**Background**

A plant that machines and inspects turbine blades still moves them between trays, machines and checking stations by hand. It needs a floor-standing six-axis industrial robot arm with a blade gripper. The same arm will also be sold for other handling work, so it must accept other tools. Sales are expected to reach 1,500 a year in the middle price range: cost matters, but downtime matters more.

**Goals**

- Carry 50 kg, gripper included, with the centre of mass up to 200 mm ahead of the tool face and 100 mm off its axis.
- Reach 2,050 mm from the vertical turning axis to the wrist centre.
- Serve the full circle, and also the rear of the cell over the top without swinging round.
- Turn the three main axes at 150 degrees/s or more, the next two at 200 and the tool at 300.
- Return to a taught point within ±0.1 mm.
- Pick blades of up to 3 kg from trays 900 mm above the floor. Each stands upright and is held by a tenon 12 x 14 mm and 30 mm high.
- Raise a blade at least 20 mm without moving the arm.
- Photograph each blade and blow it clean at the pick-up.

**Constraints**

- Tool face to ISO 9409-1-100-6-M8.
- Fixed to the floor within 800 x 800 mm; no more than 900 kg in all, gripper included.
- 400 V three-phase motor supply from a separate cabinet, and air at 6 bar.
- Coolant mist and dust: IP54.
- Neither arm nor blade may drop when power or air fails.
- Safety to ISO 10218-1, with hard limits on the three main axes.
- Two-shift duty. Cables that wear must be replaceable on site.

# The design

## What full stretch asks of the shoulder

The worst standing load is the arm level and straight. The wrist is then 1.90 m from the shoulder axis, and the payload's centre up to √(0.375² + 0.10²) = 0.388 m beyond it: 490 N x 2.288 m = 1,121 N m. I estimate the lower arm at 113 kg, the elbow at 70, the forearm at 25 and the head at 15. They add about 1,670 N m, so J2 must hold about 2,790 N m.

At the wrist the same 388 mm makes 190 N m.

Links of 150, 870, 170 and 1,016 mm give the reach: 150 + 870 + √(170² + 1,016²) = 2,050 mm.

A blade's foot hangs about 430 mm below the wrist centre, so a 900 mm tray puts the wrist at 1.33 m. A 500 mm pedestal lifts the shoulder to 1,065 mm, and the wrist reaches 2.03 m out at that height. Without the pedestal it reaches 1.89 m.

## Four choices that shape the arm

| Question | Chosen | Rejected, and why |
|---|---|---|
| Weight at J2 | Motor and reducer carry it | A balancer: by calculation the drive holds 2,980 N m without one |
| J3 drive | Motor at the elbow | A parallel link from the shoulder: it locks when its links line up, and J3 must pass through straight to work behind |
| J5 and J6 motors | Behind the elbow, with shafts through the forearm | At the wrist: 8.4 kg moved 1.03 m outward adds 85 N m at J2, nearly half its spare torque |
| Lower arm | Ductile iron | Aluminium: at the same section it bends about 2.4 times as far |

## Torque, axis by axis

| Axis | Standing need, N m | Motor x ratio x assumed efficiency | Reducer rating, N m | Speed, degrees/s |
|---|---|---|---|---|
| J1 | inertia only | 30 x 118 x 0.85 = 3,010 | 1,960 | 175 |
| J2 | 2,790 | 30 x 117 x 0.85 = 2,980 | 3,700 | 175 |
| J3 | about 980 | 12 x 120 x 0.85 = 1,220 | 1,200 | 175 |
| J4 | about 200 | 3.2 x 87 x 0.83 = 230 | 400 | 250 |
| J5 | about 200 | 3.2 x 90 x 0.76 = 220 | 300 | 250 |
| J6 | 49 | 3.2 x 64 x 0.74 = 150 | 170 | 355 |

The motors hold these torques continuously up to half speed, and for the seconds of a move above it. All six have spring-applied brakes. The reducers are bought cycloidal units, whose main bearings also carry the links.

The lower arm's shaft is a closed box with bevelled edges and 11 mm walls, 168 x 109 mm at its narrowest. Even J2's whole peak of 7,000 N m bends it there to about 33 MPa (section modulus about 215,000 mm³). The critical place is where the shaft opens into the J2 hub. There the flanks thicken inward to 35 mm and the step has a 10 mm radius; the stress there is still to be tested.

At its root the forearm is 119 mm across with 9 mm walls. J3's whole 3,000 N m peak gives 38 MPa there.

## Getting cables past the shoulder

J1 and J3 have hollow reducers with a steel pipe through each, so their motors stand beside the axis and drive through spur gears. J2's motor fills its own axis from the right. The harness therefore leaves the turret through a cast guard and enters the arm on the J2 axis from the left. It climbs inside the arm, in a sleeve wherever it moves. Acetal bell mouths round the edges at both ends of the J3 pipe and at the foot of the J1 pipe.

One conduit crosses J5. A rotary feed-through at the tool face carries eight circuits and one air line across J6, so no loop winds up there.

## Two shafts inside a slim forearm

A 12 mm shaft for J6 runs inside a 25 mm tube for J5. Between its needle bearings, 747 mm apart, the inner shaft would whirl at about 2,600 rpm, yet it must turn at 3,500. An acetal bush half way along cuts the longest span to 386 mm and raises the whirling speed to about 9,800 rpm. Mitre gears turn the drives through the wrist, and shims and a lapped washer set their mesh. J4 disturbs J5 and J6, and J5 disturbs J6, so the controller must compensate.

## A stop that lets J1 pass 180 degrees

A fixed stop would take a sector out of the circle. A dog on the turret instead pushes a slider 80.5 mm to a polyurethane buffer, so J1 stops at 182 degrees each way. J1's peak of 4,500 N m puts 22 kN on the dog: 22,000 x 54.5 / 9,600 = 125 MPa. J2 meets rubber bumpers, and J3 polyurethane pads.

## Holding the blade

Springs close the gripper and air opens it, so the blade stays held when air fails. A rack and pinion centres the jaws. Slotted fingers align the tenon, and rubber pads grip it. A guided cylinder lifts 25 mm. A camera, a light and a nozzle complete the tool.

## Castings, plate and bar at 1,500 a year

Sand casting suits the hollow links: the patterns are shared by 1,500 arms, while a fabricated link would need jigging and welding every time. Cast walls get 1.2 degrees of draft, and most joint faces get about 4 mm of stock.

| Pieces | Material | Process |
|---|---|---|
| Base | Cast iron | Sand cast, milled |
| Turret plate, shoulder, lower arm | Ductile iron | Sand cast, milled |
| Elbow, forearm, wrist, head | A356, heat-treated | Cored sand casting, milled |
| Motor covers, cable guard and its lid | A356 | Cored sand casting, milled |
| Spur gears | 16MnCr5 | Hobbed, case-hardened, bore ground |
| Wrist shafts | 42CrMo4 | Sawn or turned, ground; the long ones splined |
| Pedestal | S235 | Laser-cut and sawn, welded, top faced |
| Gripper plates | 6061-T6 | Laser-cut, milled |
| Boxes, brackets | Sheet steel, stainless | Laser-cut, bent |

The turret is two bolted castings, because a one-piece shoulder would roof over the J1 motor's seat. Gear flanks are not ground, so the teeth are cut thin to absorb hardening distortion.

## Building and servicing it

The base comes first, then the J1 reducer, turret plate, J1 motor and shoulder. The J2 reducer, lower arm and J2 motor follow. The elbow is built on a bench and bolted on. Next come the nested shafts, forearm, wrist and head, then the harness and covers. The finished arm is hoisted by eye bolts onto its pedestal, and the junction box and gripper go on last.

Grease rooms have an inlet and an outlet. Paired holes at each axis restore its zero.

## Check against the brief

The changes asked for below are not yet in the model that follows, and no arm may be released before they are.

- **50 kg:** not shown. On estimated masses and assumed efficiencies J2 has about 7 % spare and J5 about 10 %, before the forearm's junction box, the cables and J3's stronger stops. Both loads must be worked out again from the final masses, and a drive that falls short needs a larger motor or ratio; then to be tested.
- **Reach:** met, 2,050 mm.
- **Full circle and rear:** met; J1 ±180 degrees, J2 -90 to 135, J3 -218 to 73.
- **Speeds:** met by gearing, 175, 250 and 355 degrees/s; loaded moves to be tested.
- **±0.1 mm:** to be tested. J1's 0.25 mm of gear backlash alone allows a 0.14 mm band at full reach; the other axes' play and the reducers' lost motion must be added to it before release.
- **Blade handling:** tenon fit met, with 14.4 mm slots for its 14 mm side; lift met, 25 mm against 20; grip, camera and blow-off to be tested.
- **Tool face:** met; six M8 on a 100 mm circle, a 63 mm recess and an 8 mm pin hole.
- **Floor area:** met, 700 x 700 mm at the pedestal's foot.
- **Mass:** met on estimate, 778 kg.
- **Supply:** met, 400 V class motors and 6 bar air units.
- **IP54:** designed into gear rooms, motors and base, to be tested. The outer covers only guard. For the feed-through, valves, camera and light it isn't shown: units with that rating must be specified.
- **Power or air failure:** missed in part. Brakes hold the arm and springs the grip, both to be tested, but without air the lift unit can sink 25 mm with the blade. It needs a spring-applied rod lock that grips when power or air fails and holds even against the cylinder's own thrust, which adds some weight and length at the tool.
- **Hard limits:** stops provided, but missed at full speed and reach. There the payload alone carries ½ x 50 x (2.438 x 3.05)² = 1,380 J about J1, against its buffer's 950 J, and at J3 about 470 J against a pad's 250 J. J2's 1,220 J would need about 150 kN over half the height of its 16 mm bumper. The dog bends permanently above 62 kN, so dog and buffer are renewed after such a crash. J1's dog and buffers, J2's bumpers and J3's pads must be made stronger, with their mounts, to stop payload, links and motors together; that energy is still to be worked out, and longer buffers may cost room, or some travel at J2 and J3, but J1 must keep its full circle, and the arm its way over the top to the rear. The rest of ISO 10218-1 is to be tested.
- **Two-shift duty, cable life and replacement:** missed on cable life. The life of reducers, gears and bearings is still to be calculated for this duty; the rest is to be tested. By estimate the harness flexes on a 34 mm radius at J3, where 40 is usual, and the wrist conduit on 46 mm, where 108 is usual. Both are wearing parts. Their paths must be laid out anew with at least the usual radii, and the wrist's loop will then stand out further; its clearance from the gripper's hoses as J6 turns is still to be checked.
- **Price:** not costed; parts and work must be priced against the middle range before release.

One limit remains for the user: beyond about 100 degrees of J5 the gripper can meet the forearm, and the programmed path must avoid that.

design.py (build123d, millimetres) builds the pieces and their assembly, and ends with product, the parts list, where each made piece names the folder of its shop programs. Its other words: bodies: what moves as one, the first standing still; joins: how the copies of a body hold; joints: a tree, each at 0 in the pose drawn; stops: copies that meet at the end of a range; couples: gears, screws, belts and cables; followers: pushed along until they touch; order: each copy with the way it comes from, and how far; show: about six seconds of the product at work; stands: false if it is held, hung or bolted down; mounted: what a wall, door or bench holds; pushed: stays until it is moved on; yearly: how many are made in a year; spec: the ratings, loads, sizes and flows of such a product; drives: what moves each axis; tools: tool points with their payload; harnesses: wires and cables with their ends, holds and runs, cut to length; tolerances: datums, sizes and fits that matter, by piece. Part 1 of 6:

FILE: design.py
"""Six-axis handling robot, 50 kg payload and 2050 mm reach, on a pedestal, with a blade gripper."""
import math
from collections import namedtuple
from functools import cache

from build123d import *


# Every link is drawn with x forward, y to the robot's left and z up, the lower arm upright and the forearm level.
X, Y, Z = Vector(1, 0, 0), Vector(0, 1, 0), Vector(0, 0, 1)

# ---- Links and axes
SHOULDER_X, SHOULDER_Z, LOWER_ARM, ELBOW_RISE, FOREARM, WRIST = 150, 565, 870, 170, 1016, 175
POSE = {"J1": 27, "J2": 47.5, "J3": 5.5, "J4": 32.5, "J5": -57.5, "J6": -19}
TRAVEL = {"J1": (-180, 180), "J2": (-90, 135), "J3": (-218, 73), "J4": (-360, 360), "J5": (-125, 125), "J6": (-360, 360)}
OVERRUN = 2  # from the controller's limits to the mechanical stops
END_STOPS = {axis: (TRAVEL[axis][0] - OVERRUN, TRAVEL[axis][1] + OVERRUN) for axis in ("J1", "J2", "J3")}

# ---- Shop practice
DRAFT = math.tan(math.radians(1.2))
SPOT_FACE = 2
STOCK = 4  # left on cast faces that are machined
LEAD_IN = 0.8
SLIP, PRESS = 0.04, 0.03  # on the diameter of a pilot, and of a pressed shaft
SHAFT_FIT, SEAT_FIT = 0.01, 0.02  # by which a shaft is over size (k5, k6), and a ball bearing's seat under size (N7)
CUP_SEATS = {16: 15.985, 22: 21.98, 47: 46.96}  # close the drawn cups of the needle bearings down: N6 in steel, R6 in aluminium
CORD, GROOVE = 1.5, (2.1, 1.2)  # of the O-rings; width and depth
PLUG_LONG, PLUG_THREAD = 6, 12
PITCH = {3: 0.5, 4: 0.7, 5: 0.8, 6: 1, 8: 1.25, 10: 1.5, 12: 1.75, 16: 2, 20: 2.5}
CLEARANCE = {3: 3.4, 4: 4.5, 5: 5.5, 6: 6.6, 8: 9, 10: 11, 12: 13.5, 16: 17.5, 20: 22}  # ISO 273
COUNTERBORE = {4: 7.6, 5: 9.5, 6: 11, 8: 15, 10: 20, 12: 20.5, 16: 25}
CAP_HEAD = {3: (5.5, 2.5), 4: (7, 3), 5: (8.5, 4), 6: (10, 5), 8: (13, 6), 10: (16, 8), 12: (18, 10), 16: (24, 14), 20: (30, 17)}  # ISO 4762: head, key
WASHERS, WASHER = {6: (6.4, 11), 8: (8.4, 15), 10: (10.5, 18)}, 1.6  # ISO 7092: bore, outside; thickness
OVERDRILL, SHORT_OVERDRILL = 3, 2  # pitches by which a blind thread is drilled deeper; short where a grease room lies close behind
ZERO_HOLE = (4, 5)  # diameter, depth
CLINCH = {3: (4.2, 6.3, 1.5), 4: (5.4, 7.9, 2)}  # self-clinching nuts: shank, body, height
KEYS = {12: (4, 1.5), 14: (5, 2), 18: (6, 2.5), 24: (8, 3), 25: (4, 1.5), 32: (10, 3), 40: (8, 3), 62: (10, 3), 90: (12, 3)}  # shaft: width, rise
KEY_SIZE, KEY_LONG = 4, 12  # DIN 6885 A

# ---- Cycloidal reducers: z = 0 is the face that the case is bolted to
Bolts = namedtuple("Bolts", "pcd count size start", defaults=(0,))
Reducer = namedtuple("Reducer", "od high spigot deep carrier foot top bore case out sleeve hollow seat ratio torque")
REDUCERS = {
    "J1": Reducer(340, 90, 280, 12, 272, -8, 105, 100, Bolts(316, 12, 12, 15), Bolts(250, 18, 12), 90, 68, (113, 137), 33, 1960),
    "J2": Reducer(298, 36, 240, 40, 222, -36, 65, 32, Bolts(270, 16, 12), Bolts(170, 12, 16, 15), 55, 0, (-60, -14), 117, 3700),
    "J3": Reducer(225, 50, 180, 10, 166, -8, 62, 70, Bolts(204, 12, 8, 15), Bolts(125, 9, 12), 62, 50, (-49, -29), 37, 1200),
    "J4": Reducer(180, 55, 140, 6, 148, -4, 60, 42, Bolts(162, 12, 6, 24), Bolts(132, 12, 6, 15), 40, 28, (-24, -10), 29, 400),
    "J5": Reducer(156, 36, 120, 6, 116, -21, 36, 26, Bolts(140, 12, 6, 15), Bolts(86, 12, 6, 15), 18, 0, (-41, -26), 41, 300),
    "J6": Reducer(124, 48, 92, 4, 84, 1, 53, 18, Bolts(110, 8, 5, 22.5), Bolts(48, 8, 6), 12, 0, (-15, 0), 59, 170),
}
R1, R2, R3, R4, R5, R6 = REDUCERS.values()
FACE_RINGS = {R1: 233, R3: 76, R4: 110, R5: 75}  # O-rings inside the bolt circles of those carriers that grease passes through
# Grams of case, carrier, input, one main bearing, output seal and O-ring
REDUCER_GRAMS = {"J1": (18000, 32200, 4000, 900, 21, 2), "J2": (9700, 27200, 980, 540, 17, 2), "J3": (6300, 7800, 1400, 250, 13, 1),
                 "J4": (2900, 5300, 480, 170, 11, 1), "J5": (2200, 3300, 270, 70, 9, 1), "J6": (2100, 1720, 115, 34, 6, 1)}

# ---- Servo motors of the 400 V class: z = 0 is the flange, the shaft points up
# Axis                          J1    J2    J3    J4    J5    J6
# Ratio                        118   117   120    87    90    64
# rpm at the axis's top speed 3451  3413  3507  3625  3765  3770
# Back-EMF there, V            348   344   318   319   331   332
# The stall torque is held without end up to half that speed, and for the seconds of a move above it
Motor = namedtuple("Motor", "frame flange stator brake encoder cap pilot step bolts shaft reach socket name kg")
LARGE = Motor(160, 19, 130, 32, 40, 90, 110, 5, Bolts(184, 4, 12, 45), 32, 38, 100, "AC servo motor 400 V 5.5 kW, 30 N m at 18 A, 3600 rpm, with brake, absolute encoder and oil seal", 26)
MEDIUM = Motor(130, 14, 135, 35, 40, 80, 110, 4, Bolts(145, 4, 8, 45), 24, 34, 152, "AC servo motor 400 V 2.7 kW, 12 N m at 8 A, 4000 rpm, with brake, absolute encoder and oil seal", 15)
SMALL = Motor(80, 10, 130, 35, 28, 70, 70, 3, Bolts(90, 4, 5, 45), 14, 30, 0, "AC servo motor 400 V 1 kW, 3.2 N m at 2.2 A, 4000 rpm, with brake, absolute encoder and oil seal", 4.2)
# Each shaft is k6, with a collar, a key and a centre thread DIN 332 DR, by which a countersunk screw and an end plate hold its pinion against the collar.
# The pinion goes on at 150 C and is drawn home by that thread, so that no force passes through the motor's bearings.
# plate: diameter, thickness; recess: for the plate, in a pinion that is longer than the shaft
ShaftEnd = namedtuple("ShaftEnd", "collar thread deep screw plate recess")
SHAFT_ENDS = {LARGE: ShaftEnd(40, 12, 28, 30, (38, 10), 40), MEDIUM: ShaftEnd(30, 8, 19, 25, (28, 10), 0), SMALL: ShaftEnd(20, 5, 12.5, 16, (18, 6), 21)}
COLLAR, SHAFT_SHORT, PINION_FIT = 3, 1, 0.01  # the collar over the pilot; the shaft's end under the plate; by which a pinion's bore is under size (M6)
SUNK_HEAD, SUNK_KEY = 2.24, {5: 3, 8: 5, 12: 8}  # ISO 10642: the head, in diameters; its key

# ---- Gears
Pair = namedtuple("Pair", "module pinion wheel")
J1_GEARS, J3_GEARS, EAR_GEARS = Pair(2.5, 25, 87), Pair(2, 24, 78), Pair(1.5, 25, 25)
WRIST_GEARS = {"J4": Pair(1.25, 26, 78), "J5": Pair(1.25, 33, 71), "J6": Pair(1.25, 50, 54)}
# By which each gear's teeth are thin, by module. It takes up the quench's growth and ovality, as the shop has no flank grinder
BACKLASH = {2.5: 0.125, 2: 0.1, 1.5: 0.075, 1.25: 0.07}
J1_MOTOR_ANGLE = 240
WRIST_MOTOR_ANGLES = {"J4": 69, "J5": 155, "J6": 236}
PINION_LONG = {"J1": 42, "J3": 30, "J4": 61, "J5": 44, "J6": 27}
Bevel = namedtuple("Bevel", "module teeth face")
BIG_BEVEL, SMALL_BEVEL = Bevel(2.5, 20, 9), Bevel(2, 16, 7)  # 53.5 and 34.8 over the tips
BEVEL_BACK, PINION_BACK, STEM_BACK = 27, 156, 129  # from the apex to the back of a small bevel gear, of the J5 pinion and of the J6 pinion
Spline = namedtuple("Spline", "module teeth long neck")
J5_SPLINE, J6_SPLINE, SPLINE_ANGLE = Spline(0.5, 48, 25, 22.6), Spline(0.5, 22, 20, 9.6), 25  # involute, centred on the flanks
SPLINE_PLAY = 0.04  # by which a shaft's teeth are thin, so that it slides in unseen
RUN_OUT, NECK_RADIUS = 9, 1.5  # of the neck that the hob runs out in
SHIM, SHIMS = 0.5, {"Bevel shim": (12, 18), "Pinion shim": (35, 39)}  # chosen at the bench, for tooth contact and backlash
SNAP_RINGS = {16: (15.4, 17.6, 1), 25: (24.4, 27.7, 1.2), 35: (33.9, 38.5, 1.5)}  # shaft: groove, outside, width; the ground grooves on 25 are a little shallow
BEARINGS = {"6001": (12, 17.1, 28, 8), "6005": (25, 32, 47, 12), "6807": (35, 39, 47, 7)}  # bore, parting of the rings, outside, width
NEEDLE, STEM_NEEDLE, EAR_NEEDLE = (12, 16, 10), (16, 22, 12), (40, 47, 12)  # HK1210, HK1612, HK4012
BEVEL_HUB, THRUST_WASHER = 20, (27, 2.5)  # outside, thickness
SPUR_HUB, HUB_FACE, HUB_RELIEF = 22, 17, 0.8  # of a keyed gear beside a 6001: its end is a flat cone, so that it bears on the inner ring only
SEALS = {"J1 pipe seal": (65, 85, 10), "J2 input seal": (55, 72, 8), "J3 pipe seal": (48, 62, 7), "Left ear seal": (100, 120, 10), "J5 shaft seal": (25, 42, 7),  # DIN 3760
         "Right ear seal": (40, 47, 4), "J6 shaft seal": (12, 16, 3), "J5 pinion seal": (35, 42, 4), "J6 pinion seal": (16, 22, 3)}  # series G, as slim as a needle bearing

# ---- Pedestal, sizes
PEDESTAL, PEDESTAL_PLATE, PEDESTAL_FOOT, PEDESTAL_TOP, ANCHOR_PITCH = 500, 25, 700, 570, 600
COLUMN, COLUMN_WALL, GUSSET, BRACKET, FACED = 300, 10, (170, 260, 12), (100, 180, 12), 2

# ---- Base
FOOT_LONG, FOOT_WIDE, FOOT_HIGH, FOOT_X, FOOT_BOLTS, FOOT_SPOT = 550, 535, 30, -25, (470, 455), 40
FOOT_DOWEL, DOWEL_SEAT, EYE_THREAD, EYE_PITCH = (12, 40), 16, 16, (300, 470)
BASE_PLAN = [(-260, -180), (170, -180), (196, -154), (196, 154), (170, 180), (-260, 180)]
BASE_HIGH, BASE_SEAT, BASE_CEILING, BASE_WALL = 165, 185, 145, 16
BASE_RECESS, RECESS_FLOOR = ((-25, 65), (171, 195)), 148  # under the grease outlet
PANEL_X, PANEL_SHEET, PANEL_WIDE, PANEL_LOW, PANEL_TOP = -266, 4, 320, 38, 150
WINDOW_WIDE, WINDOW_HIGH, WINDOW_Z, GASKET = 280, 88, 90, 1
TRAY_Z, TRAY_SHEET, TRAY_WIDE, TRAY_END = 54, 6, 196, -76
SOCKET_Z, AIR_Y, BATTERY_Y = 98, 130, -110
Housing = namedtuple("Housing", "y turn opening screws")
SOCKETS = {"Power socket": Housing(2, 90, (35, 112), (32, 130)), "Signal socket": Housing(96, 0, (35, 52), (32, 70))}  # sizes 24B and 6B
BATTERY_BOX, BATTERY_DEEP, CELL_PITCH, CELL = 78, 66, 36, (33, 61)  # IEC R20 cells
BOARD, BOARD_AT, BOARD_HOLES, STANDOFF = (60, 140, 1.6), (-218, 0), (52, 132), 5
ENCODER_SOCKET_Y = {"J1": -50, "J2": -30, "J3": -10, "J4": 10, "J5": 30, "J6": 50}
TRAY_EARTH_AT, BASE_EARTH_AT, ARM_EARTH_AT, RING_LUG, TOOTHED_WASHER = (-165, -84), (-150, -130), (55, 95), 1, 0.7
J1_PIPE, UPSTAND = (65, 57, 80), 10  # outside, bore, collar; its height over the deck
BUSH_WALL, BUSH_LONG, BUSH_BELL, BUSH_PRESS = 2, 12, 6, 0.1  # of the bushes in the cable pipes' mouths
BARB, BARB_RAMP, BARB_PLAY = 0.4, 1.2, 0.1  # by which each snaps into its pipe: height, length of its lead-in, end play
BARB_GROOVE = (7.5, 10.5)  # depths of its groove's walls under the pipe's mouth
CLAMP_WIDE, CLAMP_LONG, CLAMP_HIGH, CLAMP_EYE, CLAMP_PITCH = 46, 20, 48, 34, 34
GUIDE, GUIDE_WIDE, GUIDE_HIGH, GUIDE_EYE, GUIDE_GRIP = 25, 50, 60, 44, 52  # a wider clamp, in which the harness can turn
# J1's stop, on the rear of the base
STOP_X, STOP_SEAT, STOP_TRACK, STOP_POST, STOP_HALF, STOP_BOLTS, STOP_SUNK = (-237, -177), 163, 183, 213, 178, (34, 280), 13
STOP_ROD, SLIDER_BORE, SLIDER_LONG, SLIDER_TOP, SLIDER_NOSE, BUFFER_LONG = (10, 2 * STOP_HALF), 12, 40, 214, (20, 236), 55

# ---- Turret
TURRET_Z, TURRET_DISC, DISC_TOP, DRUM, DECK = 280, 400, 298, 336, 345
GEAR_ROOM, GEAR_CEILING, PINION_ROOM = 226, 326, (72, 51)
BOOT, BOOT_WALL, BOOT_LIP, BOOT_NECK, BOOT_TAB, BOOT_SCREWS = 73, 4, 0.4, 6, (44, 62), [(-12, 52), (12, 52)]
BOOT_WASHER, BOOT_HOLES = (5.3, 15, 1.2), {(0, 12): 23, (0, -15): 18}  # the holes are for the two sleeved bundles
SHELF_PLAN = [(-182, -132), (-158, -132), (-158, -208), (18, -208), (18, -150), (150, -132), (170, 66), (-182, 20)]
NOSE_X, NOSE_Y = 208, (-45, 94)
ZERO_PAD, ZERO_PAD_ANGLE = ((160, 198), (-18, 18), 336), 150
SHOULDER_SIDE = [(-180, 340), (143, 340), (285, 465), (285, 610), (228, 664), (-120, 664), (-180, 606)]
SHOULDER_RIB = [(100, 349), (140, 349), (275, 473), (275, 600), (100, 600)]
SHOULDER_ROOM = [(-167, 353), (128, 353), (263, 472), (263, 651), (-112, 651), (-167, 598)]
COVER_SIDE = [(-180, 347), (151, 347), *SHOULDER_SIDE[2:]]
COVER_END = [(-156, 396), (150, 396), (255, 488), (255, 598), (214, 638), (-110, 638), (-156, 594)]
COVER_FACET = [(285, -154, 465), (285, -222, 520), (151, -244, 347)]  # the slanted corner under the J2 motor
CONE_END, CONE_Y = (131, 60), -108  # the J2 ring flows into the shoulder as a cone that flattens: half axes and level of its end
APRON_X, APRON_GAP, APRON_WALL, APRON_ROOM = 150, 1, 7, 9  # in front of the J2 axis the cover runs on to the ring, over the shoulder's front rib
SHOULDER_FACE, SHOULDER_BACK, SHOULDER_WALL, SHOULDER_CORNER = 20, -20, 14, 34
J2_MOTOR_Y, SEAM_Y, LIP_LONG, LIP_INSET, COVER_KNEE, COVER_Y, COVER_WALL = -48, -130, 18, 8, -232, -260, 6
FEET_TOP = 372
SHOULDER_BOLTS = [(72, 44), (152, 44), (-160, -1), (-96, -1), (95, -120), (124, -112)]
SHOULDER_DOWELS = [(152, 0), (-146, -24)]
ACCESS_HOLE, SHOULDER_PAD = 14, ((-50, -6), (650, 680), -76)
DOG_X, DOG_THICK, DOG_HALF, BAR_HALF, DOG_BOLTS = 192, 25, 24, 63, [(0, 298), (0, 328)]
DOG_SIDE = [(BAR_HALF, SLIDER_TOP + 1), (BAR_HALF, 238), (DOG_HALF, 244), (DOG_HALF, 344)]
BUMPER_AT, BUMPER, BUMPER_PLATE, BUMPER_BOLTS = (58, 340), (54, 16), (58, 86, 10), [(42, 298), (74, 298)]
BACK_PLATE, BACK_BOLT_X, BACK_BOLT_Z, POST, POST_END, POST_THREAD = 15, (-120, -20), (450, 505, 560, 615), 60, 86, (10, 14)
GUARD_FOOT, GUARD_RADIUS, GUARD_Y, GUARD_SEAM, GUARD_END, GUARD_WALL = (-5, 385), 62, 260, 272, 342, 6
GUARD_TUBE, GUARD_TUBE_Y, DUCT_X, DUCT_Z, DUCT_LAND = 114, 190, (-54, 44), (332, 426), 178
GUARD_BOLTS, GUARD_FLANGE = [(-66, 26), (-66, 70), (-66, 140)], 14
CABLE_ARCH, DUCT_NOTCH, DUCT_SEAL = (68, 410), (32, 364), 3  # width and top; end and top of the notch for the boot; free thickness of the foam
TIE_THREAD, LID_TIE_PITCH, LID_TIE_Z, DUCT_TIE = 5, 122, 30, (168, 358)  # spare threads for a dress pack's clips
HATCH_AT, HATCH, HATCH_WINDOW, HATCH_SCREWS, HATCH_Z, DUCT_FLOOR = (-5, 215), (76, 60, 2), (56, 32), (52, 46), 422, 341.5

# ---- Lower arm; its rows are z, half width, inner y, outer y, bevel of the outer edges
ARM_ROWS = [(40, 134, 80, 248, 62), (130, 118, 86, 250, 60), (210, 102, 97, 250, 54), (280, 91, 109, 250, 42), (350, 86, 121, 249, 28),
            (480, 84, 133, 248, 16), (620, 84, 138, 247, 18), (740, 90, 139, 240, 18), (840, 108, 140, 228, 18)]
ARM_WALL = 11
# Where the closed shaft opens into the J2 hub, its flanks thicken inward by so much at these rows, and the step's corner is round
ROOT_SWELL, STEP_FILLET = {40: 32, 130: 24, 210: 12}, 10
ARM_BOSS, ARM_BOSS_Y, ARM_BOSS_Z = 28, 256, (285, 680)  # for a dress pack's rail
J2_HUB, J2_HUB_Y, J2_POCKET, J2_FLOOR, HUB_STEP = 300, (58, 185), 248, 103, 126
J3_HUB, J3_HUB_Y, J3_POCKET, J3_FLOOR = 238, (137, 232), 198, 165
ARM_LUG, ARM_LUG_Y, ELBOW_LUG_Y = (172, 264), (29, 120), (104, 150)
HUB_COVER, J2_COVER_SCREWS, J3_COVER_SCREWS = 3, (274, (-35, 20, 75, 105, 160, 215)), Bolts(218, 8, 6, 22.5)
J3_PIPE = (48, 42, 60)  # outside, bore, collar

# ---- Elbow
ELBOW_FACE, ELBOW_INNER, ELBOW_FRONT, FRONT_WALL, ELBOW_RIGHT = 85, 62, 85, 25, -125
# Side outlines are belts about rounds: x, z, radius
J3_ROUND, MOTOR_ROUND = (0, 0, 114), (-88, 0, 114)
CHEEK, CHEEK_Y, CHEEK_CROWN = [MOTOR_ROUND, J3_ROUND, (100, 238, 26), (-112, 118, 56)], (82, 100), 18
CHIN, CHIN_Y, RING_ROOM = [(12, 3, 99), (104, 62, 27)], 28, 232
FRONT_WALL_SIDE = [(54, -102), (92, -68), (92, 14), (128, 68), (54, 68)]
J3_MOTOR_Y, J3_GEAR_ROOM, J3_GEAR_FLOOR, J3_SCREW_ROOM = 22, 168, 33, 30
GEARBOX_FRONT = [(-122, 45), (84, 45), (84, 100), (100, 126), (100, 226), (113, 244), (113, 270), (84, 295), (-111, 291), (-142, 170)]
GEARBOX_BACK = [(-170, 69), (5, 69), (5, 186), (65, 186), (65, 257), (140, 257), (140, 330), (-170, 330)]  # milled for the wrist motors and their cover
GEARBOX_X, J4_SEAT, SEAT_BOSS, SEAT_BOSS_ANGLES, CLIP_THREAD = 132, 160, 24, (66, 126), (89, 222)
OUTLET_FACE = ((-160, -38), (-130, 14))
# The wrist motors' cover is a wedge; its rows are x, right y, left y, z of the bottom, of the right side's crease and of the top, and the top's right y
HOOD_ROWS = [(89, -124, 89, 54, 200, 291, -99), (-100, -116.5, 85, 58, 196, 287, -94), (-188, -113, 82.5, 61, 190, 248, -92), (-236, -100, 66, 126, 182, 227, -82)]
HOOD_FOOT, HOOD_CORNER, HOOD_SCREWS, HOOD_REAR_SCREW = 70, 14, [(-113, 88), (-113, 150)], (-152, 112)
# The J3 motor's cover is a drum with a hump over the plugs; its rows are y and the rounds
DRUM_SIDE = [(-88, 0, 112), (0, 0, 112), (-20, 96, 50), (-136, 96, 50)]
DRUM_END = [(-165, [(-90, 0, 101), (-30, 0, 96), (-28, 88, 48), (-130, 88, 48)]), (-204, [(-100, 0, 74), (-62, 6, 66), (-56, 72, 42), (-120, 72, 42)])]
ELBOW_COVER_SCREWS, COVER_LUG, COVER_GAP = [(-185, 30), (-185, -30), (-108, -100)], 21, 1
WRIST_GEAR_ROOM, WRIST_GEAR_WIDE, WRIST_GEAR_X = 106, 14, {"J5": 118, "J6": 101}
GEARBOX_FLOOR = 97
STOP_BLOCK, STOP_BLOCK_AT, STOP_Y = (45, 54, 60), (137.5, 83), 72
STOP_PAD, PAD_PITCH, PAD_FOOT, PAD_THREAD, STOP_BOSS = (45, 30, 25), 28, 5, 9, ((42, 81), (44, 122))
RIB_PLAN, RIB_Z = [(-30, 16), (60, -88), (60, 62), (-30, 62)], (46, 68)
OUTLETS = [(-92, -44), (-62, -58)]  # user signal and air

# ---- Forearm and wrist
FOREARM_ROOT, FOREARM_FLANGE, FLANGE_END, WRIST_JOINT = 217, 156, 272, -150
FOREARM_ROWS = [(59.5, 280), (52, 760), (62, 838)]  # radius, x
FOREARM_WALL, FOREARM_PADS, PAD_Z = 9, (470, 620), -64
FOREARM_SEAL, FOREARM_HUB = 244, 248  # the back of the J5 shaft's seal, and the end of the hub that holds it
BOX_X, BOX_Y, BOX_DEEP, BOX_SHEET, BOX_PLATE = (400, 660), (-52, 52), 102, 2, (420, 750, 4)
GLAND_AT, BOX_FITTING_AT = (-28, -142), (20, -116)
TUBE, TUBE_BORE, SHAFT = 25, 15.4, 12
BARREL, BARREL_FLANGE, BARREL_Y, FLANGE_Y, BARREL_ROOM, BARREL_FLOOR, BARREL_MOUTH = 80, 100, (-46, 41), 20, 64, -27, 70
NECK, WRIST_FLANGE, WRIST_FLANGE_THICK, WRIST_SPIGOT = 72, 124, 18, 76
WRIST_BOLTS, WRIST_PAIR = Bolts(104, 4, 8), 11  # four pairs, so many degrees to each side, where a straight driver passes the barrel
PINION_SLEEVE, SLEEVE_COLLAR, SLEEVE_SEAT, SPIGOT_LONG = (56, 41, 72), 3, 20, 5  # outside, bore, collar
SLEEVE_END, SLEEVE_PRESS, REAR_BEARING, SLEEVE_SEAL = -46, (-140, -115), 145, 139
SLEEVE_FIT = 0.07  # by which the steel sleeve is over size, so that the aluminium neck still grips it when hot
TRUNNION_NOSE, TRUNNION_FLANGE, RETAINER = 28.5, (44, 2), 2
HEAD_FRONT, HEAD_HALF, LEFT_EAR, RIGHT_EAR, EAR_RADII = 102, 66, (42.5, 62), (-76, -48), (84, 48)
IDLER_SEAT, IDLER_PIN, IDLER_END = 11.98, 30, -80  # reamed under size for the idler's pin; its length and outer end
BRIDGE_FLANK = [(94, HEAD_HALF), (62, 21)]
BRIDGE_ROOT, BRIDGE_BLEND = [(80, HEAD_HALF), (60, 52), (54, 28)], 21
EAR_FLOOR, EAR_POCKET, EAR_POCKET_LONG, EAR_GEAR_WIDE, INNER_BEARING_Y = -61, 47, 73, 11, -32
BEVEL_POCKET, POCKET_Y, POCKET_CORNER, POCKET_STOCK = 37, (-BEVEL_BACK - 2, 22), 8, 2.5
EAR_COVER, EAR_GASKET, EAR_COVER_SIDE = 8, 0.5, [(HEAD_FRONT, 26), (90, 38), (-18, 38), (-38, 20)]
EAR_SCREWS = [(-31, 0), (0, 31), (0, -31), (50, 31), (50, -31), (96, 19), (96, -19)]
CAP_FLANGE, CAP_ROOM, CAP_HIGH = 6, 8, 24
TOOL_FLANGE, TOOL_RECESS, TOOL_BOLTS, TOOL_DOWEL, FLANGE_THICK = 125, (63, 6), Bolts(100, 6, 8, 30), 8, 23  # ISO 9409-1-100-6-M8
FLANGE_DOWEL, FLANGE_DOWEL_AT = (6, 12), (35, 0)  # clocks the flange on its carrier

# ---- Gripper, measured from the wrist centre: spans in x, y and z
ADAPTER = ((WRIST, 190), (-66, 82), (-80, 108))
WEB = ((190, 330), (13, 28), (-60, 108))
FRONT_PLATE = ((330, 342), (-72, 72), (-98, 143))
TOP_PLATE = ((218, 330), (-10, 92), (108, 120))
CAMERA_BOX, CAMERA_SHEET = ((342, 470), (-72, 72), (-87, 143)), 1.5
LIFT_BODY, LIFT_PLATE, LIFT_STROKE = ((194, 318), (28, 82), (-50, 106)), ((196, 316), (31, 81), (-78, -54)), 25
SPACER = ((234, 289), (32, 82), (-124, -78))
SLIDE_PLATE = ((212, 333), (-36, 84), (-136, -124))
GRIP_BODY, JAW_STROKE = ((200, 312), (-33, 29), (-176, -136)), 12
BLADE_X, TENON, FINGER, JAW_HIGH = 256, 12, (20, 40, 30), 10
TENON_WIDE, FINGER_SLOT, FINGER_FLARE, FINGER_PAD, PAD_SQUEEZE = 14, 5, (4, 2.3), 2, 0.2
LIGHT_X, LIGHT_Y, LIGHT_Z, LIGHT_RAIL, LIGHT_RIM, LIGHT_LEDGE, LIGHT_THICK = (210, 364), (-222, -70), (-113, -98), 16, 4, 6, 9
LIGHT_BAR, LIGHT_BRACE, FRAME_END, FRAME_LUG = (300, 310), [(306, -212), (354, -128)], 110, (329, 16)  # the lugs' rear end and width
NOZZLE = ((331, 363), (75, 107), (-98, -40))
MANIFOLD, MANIFOLD_Y = [(231, 120), (299, 120), (276, 152), (276, 254), (253, 254), (253, 178), (222, 176), (222, 148)], (32, 82)
SOLENOID, VALVE_TOP, VALVE_PITCH = (46, 27), 267, 30  # long and high
WIRING_BOX, WIRING_Y = [(296, 124.2), (326, 124.2), (326, 177), (276, 177), (276, 152)], 10
# The rotary feed-through stands round the tool flange, and lets J6 turn under the conduit
SWIVEL, SWIVEL_X, SWIVEL_SCREWS, SWIVEL_LUG = (126, 140, 160), (142, 160, WRIST), Bolts(146, 4, 4, 45), (151, -24)  # bore, parting, outside; rear, parting, front
CONDUIT_END, CONDUIT_Y, CONDUIT_SHEET, CONDUIT_WEB = (100, 12), -124, 3, -50
HOSE_TAB = ((125, 190), (82, 86), (-79, -51))
WEB_REAR_Z, WEB_FRONT_Z, WEB_TOP_X = (-37, 37, 92), (-40, 30, 90), (228, 248)
LIFT_BOLTS, LIFT_HOLES = [(267, 38), (267, -24), (226, 59), (305, 61)], [(267, 9), (305, 93)]
RAM_HOLE_X = (264, 295)


# ======== Places
def seat(point, out, turn=0):
    """A place at the point whose z axis is out."""
    return Plane(point, X if abs(out.X) < 0.5 else Z.cross(out) * out.X, out).location * Rot(0, 0, turn)


def up(z):
    return Pos(0, 0, z)


def polar(radius, angle):
    return radius * math.cos(math.radians(angle)), radius * math.sin(math.radians(angle))


def ring(place, bolts, z=0):
    return [place * Pos(*polar(bolts.pcd / 2, bolts.start + 360 * k / bolts.count), z) for k in range(bolts.count)]


def radial(place, radius, angle, z):
    """A place on a round about the z axis of the given one, looking outward."""
    return place * Rot(0, 0, angle) * seat((radius, 0, z), X)


def spots(out, level, points):
    """Places on the face at that level which looks along out; a point gives the other two coordinates."""
    k = [abs(c) for c in out].index(1)
    return [seat((*p[:k], level, *p[k:]), out) for p in points]


def grid(centre, long, wide):
    return sorted({(centre[0] + i * long / 2, centre[1] + k * wide / 2) for i in (-1, 1) for k in (-1, 1)})


def swung(point, angle):
    """A point (x, z) of a link, as the link before it sees it with the joint at that angle."""
    turned_point = Vector(point).rotate(Axis.Z, -angle)
    return turned_point.X, turned_point.Y


def about(centre, size):
    return centre - size / 2, centre + size / 2


def wrist_bolts(place, z):
    return [p for side in (-1, 1) for p in ring(place * Rot(0, 0, side * WRIST_PAIR), WRIST_BOLTS, z)]


def middle(span):
    return (span[0] + span[1]) / 2


def centres(pair):
    return pair.module * (pair.pinion + pair.wheel) / 2


FLIP, HERE = Rot(180, 0, 0), Location()
BASE = up(PEDESTAL) * Rot(0, 0, -90)
TURRET = BASE * Rot(0, 0, POSE["J1"])
ARM = TURRET * Pos(SHOULDER_X, 0, SHOULDER_Z) * Rot(0, POSE["J2"], 0)
ELBOW = ARM * up(LOWER_ARM) * Rot(0, POSE["J3"], 0)
FORE = ELBOW * up(ELBOW_RISE) * Rot(POSE["J4"], 0, 0)
CENTRE = FORE * Pos(FOREARM, 0, 0)
HEAD = CENTRE * Rot(0, POSE["J5"], 0)
TOOL = HEAD * Rot(POSE["J6"], 0, 0)

# Seats of the reducers and motors, each in the link that carries it
J2_AXIS, J3_AXIS = seat((0, 0, 0), Y), seat((0, 0, LOWER_ARM), Y)
SEAT1 = up(BASE_SEAT)
SEAT2 = seat((SHOULDER_X, SHOULDER_FACE, SHOULDER_Z), Y)
SEAT3 = seat((0, ELBOW_FACE, 0), Y)
SEAT4 = seat((J4_SEAT, 0, ELBOW_RISE), X)
SEAT5 = seat((0, LEFT_EAR[1], 0), Y)
SEAT6 = seat((HEAD_FRONT, 0, 0), X)
MOUNT1 = seat((*polar(centres(J1_GEARS), J1_MOTOR_ANGLE), DECK), Z)
MOUNT2 = seat((SHOULDER_X, J2_MOTOR_Y, SHOULDER_Z), -Y, -90)
MOUNT3 = seat((-centres(J3_GEARS), J3_MOTOR_Y, 0), -Y, 90)
WRIST_MOUNTS = {axis: up(ELBOW_RISE) * seat((ELBOW_FRONT, *polar(centres(WRIST_GEARS[axis]), angle)), -X) for axis, angle in WRIST_MOTOR_ANGLES.items()}
IDLER_X, HEAD_SHAFT_X = centres(EAR_GEARS), 2 * centres(EAR_GEARS)

# Hole patterns that two pieces share
FOOT_HOLES = grid((FOOT_X, 0), *FOOT_BOLTS)
FOOT_DOWELS, EYE_HOLES = grid((FOOT_X, 0), 0, EYE_PITCH[1]), grid((FOOT_X, 0), *EYE_PITCH)
FRAME_BOLTS = grid((middle(STOP_X), 0), *STOP_BOLTS)
ROD = seat((middle(STOP_X), 0, middle((STOP_TRACK, STOP_POST))), Y)
ROD_END = ROD * up(STOP_HALF)
PANEL_HOLES = [(-151, 48), (151, 48), (-151, 142), (151, 142), (-50, 143), (50, 143)]
SOCKET_HOLES = [p for s in SOCKETS.values() for p in grid((s.y, SOCKET_Z), *s.screws[::-1 if s.turn else 1])]
BATTERY_HOLES = grid((BATTERY_Y, SOCKET_Z), 0, 62)
J1_OUT = [p for p in ring(HERE, R1.out) if (p.position - Vector(*polar(centres(J1_GEARS), J1_MOTOR_ANGLE))).length > 60]
BASE_CLAMPS = [seat((TRAY_END - 14, y, TRAY_Z), Z, 90) for y in (60, -60)]
DECK_CLAMPS = [seat((*HATCH_AT, DUCT_FLOOR), Z), seat((42, -92, DECK), Z)]
GUARD_TOP = (SHOULDER_X, SHOULDER_Z)
GUARD_SLANT = math.degrees(math.atan2(SHOULDER_Z - GUARD_FOOT[1], SHOULDER_X - GUARD_FOOT[0]))
GUARD_LONG = math.dist(GUARD_FOOT, GUARD_TOP)
GUARD_LINE = seat((GUARD_FOOT[0], GUARD_SEAM, GUARD_FOOT[1]), Y, -GUARD_SLANT)
GUARD_CLAMP = GUARD_LINE * Pos(95, 0) * Rot(0, 0, 90)
GUARD_SCREWS = [GUARD_LINE * Pos(*p) for p in grid((GUARD_LONG / 2 + 6, 0), 104, 100)]
LID_TIES = [GUARD_LINE * seat((GUARD_LONG / 2 + k * LID_TIE_PITCH, GUARD_RADIUS, LID_TIE_Z), Y) for k in (-1, 0, 1)]
DUCT_TIES = spots(X, DUCT_X[1], [DUCT_TIE])
ARM_CLAMP, ARM_GUIDE = seat((0, J2_FLOOR + SPOT_FACE, 108), Y), seat((0, J3_FLOOR + SPOT_FACE, LOWER_ARM - 85), Y)
ARM_BOSSES = spots(Y, ARM_BOSS_Y, [(0, z) for z in ARM_BOSS_Z])
ELBOW_CLAMP = seat((ELBOW_FRONT - FRONT_WALL, -52, -12), -X, 90)
COVER_SPOT = (10, 3.5)  # of the screws' seats: diameter, and depth under the shoulder's outline
COVER_SCREWS = [*spots(Z, SHOULDER_SIDE[4][1] - COVER_SPOT[1], [(x, SEAM_Y - 10) for x in (-60, 60)]),
                *spots(-X, SHOULDER_SIDE[0][0] + COVER_SPOT[1], [(SEAM_Y - 10, z) for z in (420, 570)])]
# Tooling holes, by which four castings are screwed to the mill's table; none opens into a grease room
BASE_TOOLING = [p for p in ring(SEAT1, R1.case) if abs(p.position.Y) < 120]
BACK_TOOLING = spots(Y, SHOULDER_BACK, [(x, z) for x in BACK_BOLT_X for z in BACK_BOLT_Z])
RIB_TOOLING = spots(Y, SHOULDER_FACE - 4, [(x, 400) for x in (90, 120, 150)])
ARM_TOOLING = ring(J2_AXIS, Bolts(110, 3, 8, 90), J2_FLOOR + SPOT_FACE) + ring(J3_AXIS, Bolts(88, 3, 8, 20), J3_FLOOR + SPOT_FACE)
ELBOW_TOOLING = [ring(SEAT3, R3.case)[k] for k in (2, 3, 8)]
STOP_HOLES = grid(STOP_BLOCK_AT, 0, 26)
STOP_PADS = [seat((STOP_BLOCK_AT[0], STOP_Y + STOP_BLOCK[2] - STOP_PAD[1] / 2, STOP_BLOCK_AT[1] + side * STOP_BLOCK[1] / 2), Z * side) for side in (-1, 1)]
PAD_SCREWS = spots(Z, PAD_FOOT, grid((0, 0), PAD_PITCH, 0))
LUG_BACK = Vector(GUARD_TOP) + swung((0, middle(ARM_LUG)), END_STOPS["J2"][0])
BUMPERS = [seat((NOSE_X + BUMPER_PLATE[2], *BUMPER_AT), X), seat((round(LUG_BACK.X), BUMPER_AT[0], round(LUG_BACK.Y - BUMPER[1] - 0.8, 1)), Z)]
ACCESS_HOLES = [seat((x, y, SHOULDER_SIDE[4][1] - DRAFT * (SHOULDER_BACK - y - ACCESS_HOLE / 2 - 2)), Z) for x, y in SHOULDER_BOLTS[-2:]]
RETAINER_HOLES = grid((IDLER_X, 0), 34, 37)
COVER_SEAT, COVER_FACE = RIGHT_EAR[0] - EAR_GASKET, RIGHT_EAR[0] - EAR_GASKET - EAR_COVER
WRIST_DOWEL = polar(WRIST_BOLTS.pcd / 2, 45)
BOX_HOLES = [(x, y) for x in FOREARM_PADS for y in (-16, 16)]
BOX_TOP = PAD_Z - BOX_PLATE[2]
BOX_LID_HOLES = grid((middle(BOX_X), 0), BOX_X[1] - BOX_X[0] - 28, 60)
TRAY_EARTH, BASE_EARTH = seat((*TRAY_EARTH_AT, TRAY_Z), Z), seat((*BASE_EARTH_AT, BASE_CEILING), -Z)
ARM_EARTH, = spots(Y, J2_FLOOR + SPOT_FACE, [ARM_EARTH_AT])
CAMERA_HOLES, CAMERA_BOX_HOLES = grid((-20, 40), 0, 50), grid((0, 15), 116, 170)
SPACER_HOLES = grid((middle(SPACER[0]), middle(SPACER[1])), 34, 28)
GRIP_HOLES = grid((BLADE_X, -8), 72, 36)
FRAME_HOLES = [(middle(FRONT_PLATE[0]), y) for y in (-50, 0, 50)]
LIGHT_HOLES = grid((middle(LIGHT_X), middle(LIGHT_Y)), 134, 100)
NOZZLE_AT = [middle(s) for s in NOZZLE[:2]]
NOZZLE_HOLES = grid(NOZZLE_AT, 14, 18)[::3]
VALVE_HOLES = grid((260, 60), 28, 0)
TAB_HOLES = grid((middle(ADAPTER[0]), middle(HOSE_TAB[2])), 0, 14)
CONDUIT_PLATE_HOLES = EAR_SCREWS[4::2]  # it shares two of the gear cover's screws
CAMERA_SOCKET = seat((CAMERA_BOX[0][0] + CAMERA_SHEET, -20, 40), -X)
FINGER_SEATS = [seat((BLADE_X, 0, GRIP_BODY[2][0] - JAW_HIGH), Z, turn) for turn in (0, 180)]
FINGER_HOLES = grid(((TENON + FINGER[0]) / 2, 0), 0, 22)


def on_bridge(side):
    """A place on the upper or the lower flank of the tilting head's bridge."""
    top, foot = (Vector(x, 0, side * z) for x, z in BRIDGE_FLANK)
    return seat(foot + (top - foot) / 5, (top - foot).cross(Y * side).normalized())


# Each grease room has two ways: grease is pumped in at one until it comes out of the other
NIPPLES = {"turret": seat((50, 88, DECK), Z), "shoulder": MOUNT2 * Pos(0, 98, STOCK), "elbow": seat((0, J3_MOTOR_Y, -62), -Y),
           "head": seat((IDLER_X / 2, COVER_FACE, 16), -Y)}
Ways = namedtuple("Ways", "plugs long")
GREASE_WAYS = {
    "base": Ways([radial(SEAT1, BASE_RECESS[1][0], 90, -R1.deep - 2)], 51),
    "shoulder": Ways([MOUNT2 * Pos(0, -98, STOCK)], 33),
    "elbow": Ways([seat((-20, J3_MOTOR_Y, 34), -Y)], 16),
    "gearbox": Ways([radial(SEAT4, R4.od / 2 + 4, angle, -19) for angle in (99, 219)], 42),
    "wrist": Ways([radial(J2_AXIS, BARREL / 2, angle, 0) for angle in (90, 270)], 16),
    "head": Ways([on_bridge(1), on_bridge(-1), radial(J2_AXIS, EAR_RADII[1], 135, RIGHT_EAR[0] + 8)], 27),
}

# Zero marks: two holes at each axis stand in one plane when it is at zero, which fixes the encoder's turn. One is in the reducer's case, or at J5 in the head.
ZERO_ANGLE = {"J1": ZERO_PAD_ANGLE, "J2": 191, "J3": 180, "J4": 99, "J5": 225, "J6": 45}
ZERO_MARKS = {
    "Turret plate": [radial(HERE, ZERO_PAD[0][1] - 1, ZERO_ANGLE["J1"], 318)],
    "Lower arm": [radial(J2_AXIS, J2_HUB / 2, ZERO_ANGLE["J2"], 75), radial(J3_AXIS, J3_HUB / 2, ZERO_ANGLE["J3"], 150)],
    "Forearm": [radial(seat((0, 0, 0), X), FOREARM_FLANGE / 2, ZERO_ANGLE["J4"], 230)],
    "Wrist housing": [radial(J2_AXIS, BARREL / 2, ZERO_ANGLE["J5"], -38)],
    "Tilting head": [radial(J2_AXIS, EAR_RADII[1], ZERO_ANGLE["J5"], -56)],
    "Tool flange": [radial(HERE, TOOL_FLANGE / 2, ZERO_ANGLE["J6"], -12)],
}


# ======== Features
def plane(axis, level):
    """The sketch plane square to the axis; its coordinates are the other two, in their usual order."""
    return Plane.YZ.offset(level) if axis.X else Plane.XZ.offset(-level) if axis.Y else Plane.XY.offset(level)


def oblong(u, v):
    return [(u[0], v[0]), (u[1], v[0]), (u[1], v[1]), (u[0], v[1])]


def outline(on, corners, radius=0, inset=0):
    """A polygon, given anticlockwise, moved inward by inset, with round corners."""
    points = [Vector(p) for p in corners]
    normals = [Z.cross(b - a).normalized() for a, b in zip(points, points[1:] + points[:1])]
    moved = [p + (m + n) * (inset / (1 + m.dot(n))) for p, m, n in zip(points, normals[-1:] + normals, normals)]
    with BuildSketch(on) as sketch:
        Polygon(*moved, align=None)
        if radius:
            fillet(sketch.vertices(), max(radius - inset, 2))
    return sketch.sketch


def belt(on, rounds, inset=0):
    """The outline that a belt takes about rounds (u, v, radius), given anticlockwise."""
    centres, radii = [Vector(u, v) for u, v, _ in rounds], [radius - inset for *_, radius in rounds]
    spans = [centres[k] - centres[k - 1] for k in range(len(rounds))]
    outs = [span.normalized().rotate(Axis.Z, -math.degrees(math.acos((radii[k - 1] - radii[k]) / span.length))) for k, span in enumerate(spans)]
    with BuildSketch(on) as sketch:
        with BuildLine():
            for k, (meets, leaves) in enumerate(zip(outs, outs[1:] + outs[:1])):
                Line(centres[k - 1] + meets * radii[k - 1], centres[k] + meets * radii[k])
                TangentArc(centres[k] + meets * radii[k], centres[k] + leaves * radii[k], tangent=Z.cross(meets))
        make_face()
    return sketch.sketch


def belted(*rows):
    """A body through belts across y; a row is (y, rounds, inset)."""
    with BuildPart() as part:
        loft([belt(plane(Y, y), rounds, inset) for y, rounds, inset in rows], ruled=True)
    return part.part


def prism(axis, corners, span, radius=0, inset=0):
    with BuildPart() as part:
        extrude(outline(plane(axis, span[0]), corners, radius, inset), span[1] - span[0], dir=axis)
    return part.part


def block(x, y, z, radius=0, axis=Z):
    """A box between three spans, with round edges along the axis."""
    spans = [sorted(x), sorted(y), sorted(z)]
    along = spans.pop(tuple(axis).index(1))
    return prism(axis, oblong(*spans), along, radius)


def drafted(axis, corners, span, radius, inset=0, edge=0, draft=DRAFT):
    """A prism that narrows from the first level of span to the second, where its edge is rounded."""
    with BuildPart() as part:
        loft([outline(plane(axis, level), corners, radius, inset + draft * abs(level - span[0])) for level in span], ruled=True)
        if edge:
            fillet(part.faces().sort_by(Axis((0, 0, 0), axis * (span[1] - span[0])))[-1].edges(), edge)
    return part.part


def turned(profile, place=HERE):
    """A profile of (radius, z) revolved about the z axis of the place."""
    with BuildPart() as part:
        with BuildSketch(Plane(place * Plane.XZ.location)):
            Polygon(*profile, align=None)
        revolve(axis=Axis(place))
    return part.part


def sleeve(outside, bore, z0, z1, place=HERE, edge=0):
    """A round bar or tube, its outer edges chamfered."""
    r = outside / 2
    rim = [(r - edge, z0), (r, z0 + edge), (r, z1 - edge), (r - edge, z1)] if edge else [(r, z0), (r, z1)]
    return turned([(bore / 2, z0), *rim, (bore / 2, z1)], place)


def boss(diameter, z0, z1, place=HERE, draft=DRAFT):
    """A cast round that narrows from z0 to z1."""
    return turned([(0, z0), (diameter / 2, z0), (diameter / 2 - draft * abs(z1 - z0), z1), (0, z1)], place)


def cut(tool, places=(HERE,)):
    with Locations(*places):
        add(tool, mode=Mode.SUBTRACT)


def bore(place, *steps):
    """A stepped seat: each (diameter, depth) has a lead-in."""
    profile, top = [(0, 0)], 0
    for diameter, depth in steps:
        lead = LEAD_IN if top == 0 or profile[-1][0] - diameter / 2 > 2 * LEAD_IN else 0
        profile += [(diameter / 2 + lead, -top)] * bool(lead) + [(diameter / 2, -top - lead), (diameter / 2, -depth)]
        top = depth
    cut(turned([*profile, (0, -top)], place))


def ground_bore(place, diameter, depth, stock):
    """A seat with its lead-in; stock is what is still left on its wall."""
    r = diameter / 2
    cut(turned([(0, 0), (r + LEAD_IN, 0), (r - stock, -LEAD_IN - stock), (r - stock, -depth), (0, -depth)], place))


def drilled(places, diameter, depth):
    cut(sleeve(diameter, 0, -depth, 0), places)


def pointed(diameter, depth):
    """The end of a hole's profile as a 118 degree drill leaves it."""
    return [(diameter / 2, -depth), (0, -depth - diameter / 2 / math.tan(math.radians(59)))]


def tapped(places, size, depth, overdrill=OVERDRILL):
    """Threads of that depth, drilled so many pitches deeper."""
    core = round(size - PITCH[size], 1)
    cut(turned([(0, 0), (size / 2, 0), (size / 2, -depth), (core / 2, -depth), *pointed(core, depth + overdrill * PITCH[size])]), places)


def grease_ways(places, long):
    """Drillings with a thread M6 at the mouth."""
    cut(turned([(0, 1), (3, 1), (3, -PLUG_THREAD), (2.5, -PLUG_THREAD), *pointed(5, long)]), places)


def zero_marks(places):
    cut(turned([(0, 1), (ZERO_HOLE[0] / 2, 1), *pointed(*ZERO_HOLE)]), places)


def snap_groove(shaft, z):
    groove, outside, wide = SNAP_RINGS[shaft]
    cut(sleeve(outside, groove, z, z + wide))


def ring_groove(diameter, place=HERE):
    """For an O-ring in a flat face."""
    cut(sleeve(diameter + GROOVE[0], diameter - GROOVE[0], -GROOVE[1], 0, place))


def reamed(places, size, depth):
    cut(turned([(0, 0), (size / 2, 0), (size / 2, -depth), (size / 2 - 0.1, -depth), *pointed(size - 0.2, depth + 1)]), places)


def bolt_holes(places, size, depth, sunk=0):
    """Clearance holes below each head's seat, and counterbores above it."""
    drilled(places, CLEARANCE[size], depth)
    if sunk:
        cut(sleeve(COUNTERBORE[size], 0, 0, sunk), places)


def reducer_seat(place, reducer, *steps, overdrill=OVERDRILL):
    bore(place, (reducer.spigot, reducer.deep + 0.5), *steps)
    tapped(ring(place, reducer.case), reducer.case.size, int(2.2 * reducer.case.size), overdrill)


def motor_seat(place, motor, room, thread, overdrill=OVERDRILL):
    bore(place, (motor.pilot, motor.step + 0.5), room)
    tapped(ring(place, motor.bolts), motor.bolts.size, thread, overdrill)


def screw_seat(motor):
    """From a motor's flange to the outer face of its pinion's end plate."""
    return motor.reach + SHAFT_SHORT + SHAFT_ENDS[motor].plate[1]


def screw_room(motor):
    return screw_seat(motor) + 3


def clamp_feet(places, z=0):
    return [place * Pos(x, 0, z) for place in places for x in (-CLAMP_PITCH / 2, CLAMP_PITCH / 2)]


def key_strip(shaft, z0, z1, room=0):
    """The key on the +x side of a shaft, or with room, its keyway."""
    wide, rise = KEYS[shaft]
    return block((shaft / 2 - 2, shaft / 2 + rise + room), (-wide / 2, wide / 2), (z0, z1))


def keyed_bore(shaft, z0, z1):
    cut(sleeve(shaft, 0, z0, z1))
    cut(key_strip(shaft, z0, z1, 0.3))


def key_seat(shaft, z):
    """The place of a loose key on the +x side of a shaft."""
    return seat((shaft / 2 + KEYS[shaft][1] - KEY_SIZE, 0, z), X, 90)


def folded(axis, line, sheet, span):
    """Sheet along a middle line, bent at an inside radius of one thickness."""
    with BuildPart() as part:
        with BuildSketch(plane(axis, span[0])):
            with BuildLine():
                FilletPolyline(*line, radius=1.5 * sheet)
            trace(line_width=sheet)
        extrude(amount=span[1] - span[0], dir=axis)
    return part.part

def ridged(span, reach, draft=DRAFT):
    """Corners (along the pull, across it) of a slab whose two faces fall away from the parting."""
    (a, b), fall = span, reach * draft
    return [(-reach, a + fall), (0, a), (reach, a + fall), (reach, b - fall), (0, b), (-reach, b - fall)]


def swapped(corners):
    return [(v, u) for u, v in reversed(corners)]


# ======== Pedestal
COLUMN_CORNER = math.sqrt(2) * (COLUMN / 2 - 2 * COLUMN_WALL) + 2 * COLUMN_WALL


def make_pedestal_foot():
    with BuildPart() as part:
        with BuildSketch():
            RectangleRounded(PEDESTAL_FOOT, PEDESTAL_FOOT, 30)
            with GridLocations(ANCHOR_PITCH, ANCHOR_PITCH, 2, 2):
                Circle(13, mode=Mode.SUBTRACT)
            Circle(100, mode=Mode.SUBTRACT)
        extrude(amount=PEDESTAL_PLATE)
    return part.part


def make_pedestal_column():
    with BuildPart() as part:
        with BuildSketch():
            RectangleRounded(COLUMN, COLUMN, 2 * COLUMN_WALL)
            RectangleRounded(COLUMN - 2 * COLUMN_WALL, COLUMN - 2 * COLUMN_WALL, COLUMN_WALL, mode=Mode.SUBTRACT)
        extrude(amount=PEDESTAL - 2 * PEDESTAL_PLATE + FACED)
    return part.part


@cache
def make_pedestal_gusset(sizes=GUSSET):
    long, high, thick = sizes
    with BuildPart() as part:
        with BuildSketch(Plane.XZ):
            Polygon((0, 0), (long, 0), (long, 20), (20, high), (0, high), align=None)
        extrude(amount=thick / 2, both=True)
    return part.part


def pedestal_top_blank():
    with BuildPart() as part:
        with BuildSketch(plane(Z, FACED)), Locations((FOOT_X, 0)):
            RectangleRounded(PEDESTAL_TOP, PEDESTAL_TOP, 30)
        extrude(amount=-PEDESTAL_PLATE)
    return part.part


def make_pedestal_top():
    """Faced, tapped and reamed after welding. It is the floor of the base's terminal room."""
    with BuildPart() as part:
        add(pedestal_top_blank())
        split(bisect_by=plane(Z, 0), keep=Keep.BOTTOM)
        drilled(spots(Z, 0, FOOT_HOLES), 20, PEDESTAL_PLATE)
        reamed(spots(Z, 0, FOOT_DOWELS), FOOT_DOWEL[0], DOWEL_SEAT)
    return part.part


# ======== Base
@cache
def base_skin():
    foot = oblong((FOOT_X - FOOT_LONG / 2, FOOT_X + FOOT_LONG / 2), (-FOOT_WIDE / 2, FOOT_WIDE / 2))
    with BuildPart() as part:
        add(drafted(Z, foot, (-STOCK, FOOT_HIGH), 36, edge=5))
        add(drafted(Z, BASE_PLAN, (0, BASE_HIGH), 16, edge=8))
        fillet(part.edges(Select.NEW).filter_by_position(Axis.Z, FOOT_HIGH - 1, FOOT_HIGH + 1), 8)
        add(boss(R1.od + 8, BASE_HIGH - 10, BASE_SEAT + STOCK))
        cut(drafted(Z, oblong(*BASE_RECESS), (BASE_SEAT + STOCK, RECESS_FLOOR), 8))
        add(drafted(Z, oblong((PANEL_X - STOCK - 3, -240), about(0, PANEL_WIDE + 16)), (10, PANEL_TOP + 6), 8))
    return part.part


def base_room():
    return drafted(Z, BASE_PLAN, (-STOCK, BASE_CEILING), 36, BASE_WALL, 10, 1.5 * DRAFT)


def panel_window():
    return block((PANEL_X, PANEL_X + 30), (-WINDOW_WIDE / 2, WINDOW_WIDE / 2), (WINDOW_Z - WINDOW_HIGH / 2, WINDOW_Z + WINDOW_HIGH / 2), 11, X)


def make_base():
    with BuildPart() as part:
        add(base_skin())
        cut(base_room())
        split(bisect_by=plane(Z, 0), keep=Keep.TOP)
        split(bisect_by=plane(Z, BASE_SEAT), keep=Keep.BOTTOM)
        reducer_seat(SEAT1, R1, (J1_PIPE[2] + 1, R1.deep + 6), (J1_PIPE[0], BASE_SEAT - BASE_CEILING))
        bolt_holes(BASE_TOOLING, 6, BASE_SEAT - BASE_CEILING)
        grease_ways(*GREASE_WAYS["base"])
        feet = spots(Z, FOOT_HIGH - SPOT_FACE, FOOT_HOLES)
        bolt_holes(feet, 20, FOOT_HIGH)
        cut(sleeve(FOOT_SPOT, 0, 0, 5), feet)
        drilled(spots(Z, FOOT_HIGH, FOOT_DOWELS), FOOT_DOWEL[0], FOOT_HIGH)
        drilled(spots(Z, FOOT_HIGH, EYE_HOLES), EYE_THREAD, FOOT_HIGH)  # for the eye bolts DIN 580 by which the arm is hoisted
        cut(block((STOP_X[0] - 2, STOP_X[1] + 2), about(0, 2 * STOP_HALF + 40), (STOP_SEAT, BASE_SEAT)))
        drilled(spots(Z, STOP_SEAT, FRAME_BOLTS), 12, STOP_SEAT - BASE_CEILING + 2)
        tapped([BASE_EARTH], 6, 11)
        # Seat and window of the connector panel
        cut(block((PANEL_X - 20, PANEL_X + GASKET), about(0, PANEL_WIDE + 30), (PANEL_LOW - 1, BASE_SEAT)))
        cut(panel_window())
        tapped(spots(-X, PANEL_X + GASKET, PANEL_HOLES), 6, 12)
    return part.part


# The dog's bar drives the slider by its nose until that meets a buffer, so that J1 can pass 180 degrees each way
SLIDER_THROW = round(abs(swung((DOG_X + DOG_THICK, BAR_HALF), -END_STOPS["J1"][1])[1]) + SLIDER_NOSE[0] / 2, 1)
POST_FACE = SLIDER_THROW + SLIDER_LONG / 2 + BUFFER_LONG
SLIDER_END, BUFFER_BORE = ROD * up(SLIDER_LONG / 2), STOP_ROD[0] - 0.2


def stop_frame_casting():
    with BuildPart() as part:
        add(drafted(Z, oblong(STOP_X, (-STOP_HALF, STOP_HALF)), (STOP_SEAT - FACED, STOP_POST + FACED), 3))
        cut(drafted(Z, oblong((STOP_X[0] - 10, STOP_X[1] + 10), (FACED - POST_FACE, POST_FACE - FACED)), (STOP_POST + FACED, STOP_TRACK + FACED), 0, edge=3))
    return part.part


def make_stop_frame():
    """A track between two posts, which back the buffers"""
    with BuildPart() as part:
        add(stop_frame_casting())
        split(bisect_by=plane(Z, STOP_SEAT), keep=Keep.TOP)
        split(bisect_by=plane(Z, STOP_POST), keep=Keep.BOTTOM)
        cut(block(STOP_X, (-POST_FACE, POST_FACE), (STOP_TRACK, STOP_POST)))
        bolt_holes(spots(Z, STOP_TRACK - STOP_SUNK, FRAME_BOLTS), 12, STOP_TRACK - STOP_SEAT, STOP_SUNK)
        drilled([ROD_END], STOP_ROD[0] - PRESS, STOP_ROD[1])
    return part.part


def make_stop_slider():
    """It lies on the track, and the dog's bar keeps it from tipping: the rod only keeps it in line"""
    with BuildPart() as part:
        add(block(STOP_X, about(0, SLIDER_LONG), (STOP_TRACK, SLIDER_TOP)))
        add(block(STOP_X, about(0, SLIDER_NOSE[0]), (SLIDER_TOP, SLIDER_NOSE[1])))
        drilled([SLIDER_END], SLIDER_BORE, SLIDER_LONG)
    return part.part


@cache
def make_stop_buffer():
    """Polyurethane, 95 Shore A. It takes 950 J in 30 mm, and then presses with 78 kN"""
    with BuildPart() as part:
        with BuildSketch():
            Rectangle(STOP_X[1] - STOP_X[0], STOP_POST - STOP_TRACK)
            Circle(BUFFER_BORE / 2, mode=Mode.SUBTRACT)
        extrude(amount=BUFFER_LONG)
    return part.part


def make_panel_gasket():
    with BuildPart() as part:
        add(block((PANEL_X, PANEL_X + GASKET), about(0, PANEL_WIDE), (PANEL_LOW, PANEL_TOP), 5, X))
        cut(panel_window())
        bolt_holes(spots(-X, PANEL_X, PANEL_HOLES), 6, GASKET)
    return part.part


PANEL_FACE = PANEL_X - PANEL_SHEET
SOCKET_SEATS = {name: seat((PANEL_FACE, housing.y, SOCKET_Z), -X, housing.turn) for name, housing in SOCKETS.items()}


def make_connector_panel():
    """Closes the base at the rear"""
    through = (PANEL_FACE, PANEL_X)
    with BuildPart() as part:
        add(block(through, (-PANEL_WIDE / 2, PANEL_WIDE / 2), (PANEL_LOW, PANEL_TOP), 5, X))
        for name, housing in SOCKETS.items():
            cut(block(*[about(0, size) for size in housing.opening], (-PANEL_SHEET, 0), 2), [SOCKET_SEATS[name]])
        bolt_holes(spots(X, PANEL_X, PANEL_HOLES), 6, PANEL_SHEET)
        drilled(spots(X, PANEL_X, SOCKET_HOLES + BATTERY_HOLES), 4, PANEL_SHEET)
        drilled(spots(X, PANEL_X, [(BATTERY_Y, SOCKET_Z)]), 14, PANEL_SHEET)
        drilled(spots(X, PANEL_X, [(AIR_Y, SOCKET_Z)]), 12, PANEL_SHEET)
    return part.part


def make_panel_tray():
    """Welded to the panel, with which it draws out. It carries the encoder board, the earth stud and the harness clamps"""
    with BuildPart() as part:
        add(block((PANEL_X, TRAY_END), (-TRAY_WIDE / 2, TRAY_WIDE / 2), (TRAY_Z - TRAY_SHEET, TRAY_Z)))
        fillet(part.edges().filter_by(Axis.Z).group_by(Axis.X)[-1], 12)
        drilled(spots(Z, TRAY_Z, grid(BOARD_AT, *BOARD_HOLES)), 3, TRAY_SHEET)
        drilled([*clamp_feet(BASE_CLAMPS), TRAY_EARTH], 6, TRAY_SHEET)
    return part.part


def make_encoder_board():
    with BuildPart() as part:
        with BuildSketch():
            Rectangle(*BOARD[:2])
            with GridLocations(*BOARD_HOLES, 2, 2):
                Circle(1.6, mode=Mode.SUBTRACT)
        extrude(amount=BOARD[2])
    return part.part


def barb_groove(pipe, mouth, inward):
    """The corners (radius, z) of the groove for a bush's barb, from the mouth inward."""
    inner, floor = pipe[1] / 2, (pipe[1] + BUSH_PRESS) / 2 + BARB
    near, far = (mouth + inward * depth for depth in BARB_GROOVE)
    return [(inner, near), (floor, near), (floor, far), (inner, far)]


def cable_pipe(sizes, below, pressed, above, top_bush=False):
    """Keeps the harness out of the grease. Its collar stands on z = 0, over the pressed length"""
    r, inner, collar = (d / 2 for d in sizes)
    tight = r + PRESS
    lower = [(r - 1, -below), (r, 1 - below), (r, -pressed - 1), (tight, -pressed)] if below > pressed else [(tight - 1, -below), (tight, 1 - below)]
    upper = [(r, 5), (r, above - 1), (r - 1, above)] if above > 5 else []
    grooves = barb_groove(sizes, above, -1) * top_bush + barb_groove(sizes, -below, 1)[::-1]
    with BuildPart() as part:
        add(turned([(inner, 1 - below), (inner + 1, -below), *lower, (tight, 0), (collar, 0), (collar, 5), *upper, (inner + 1, above), (inner, above - 1), *grooves]))
    return part.part
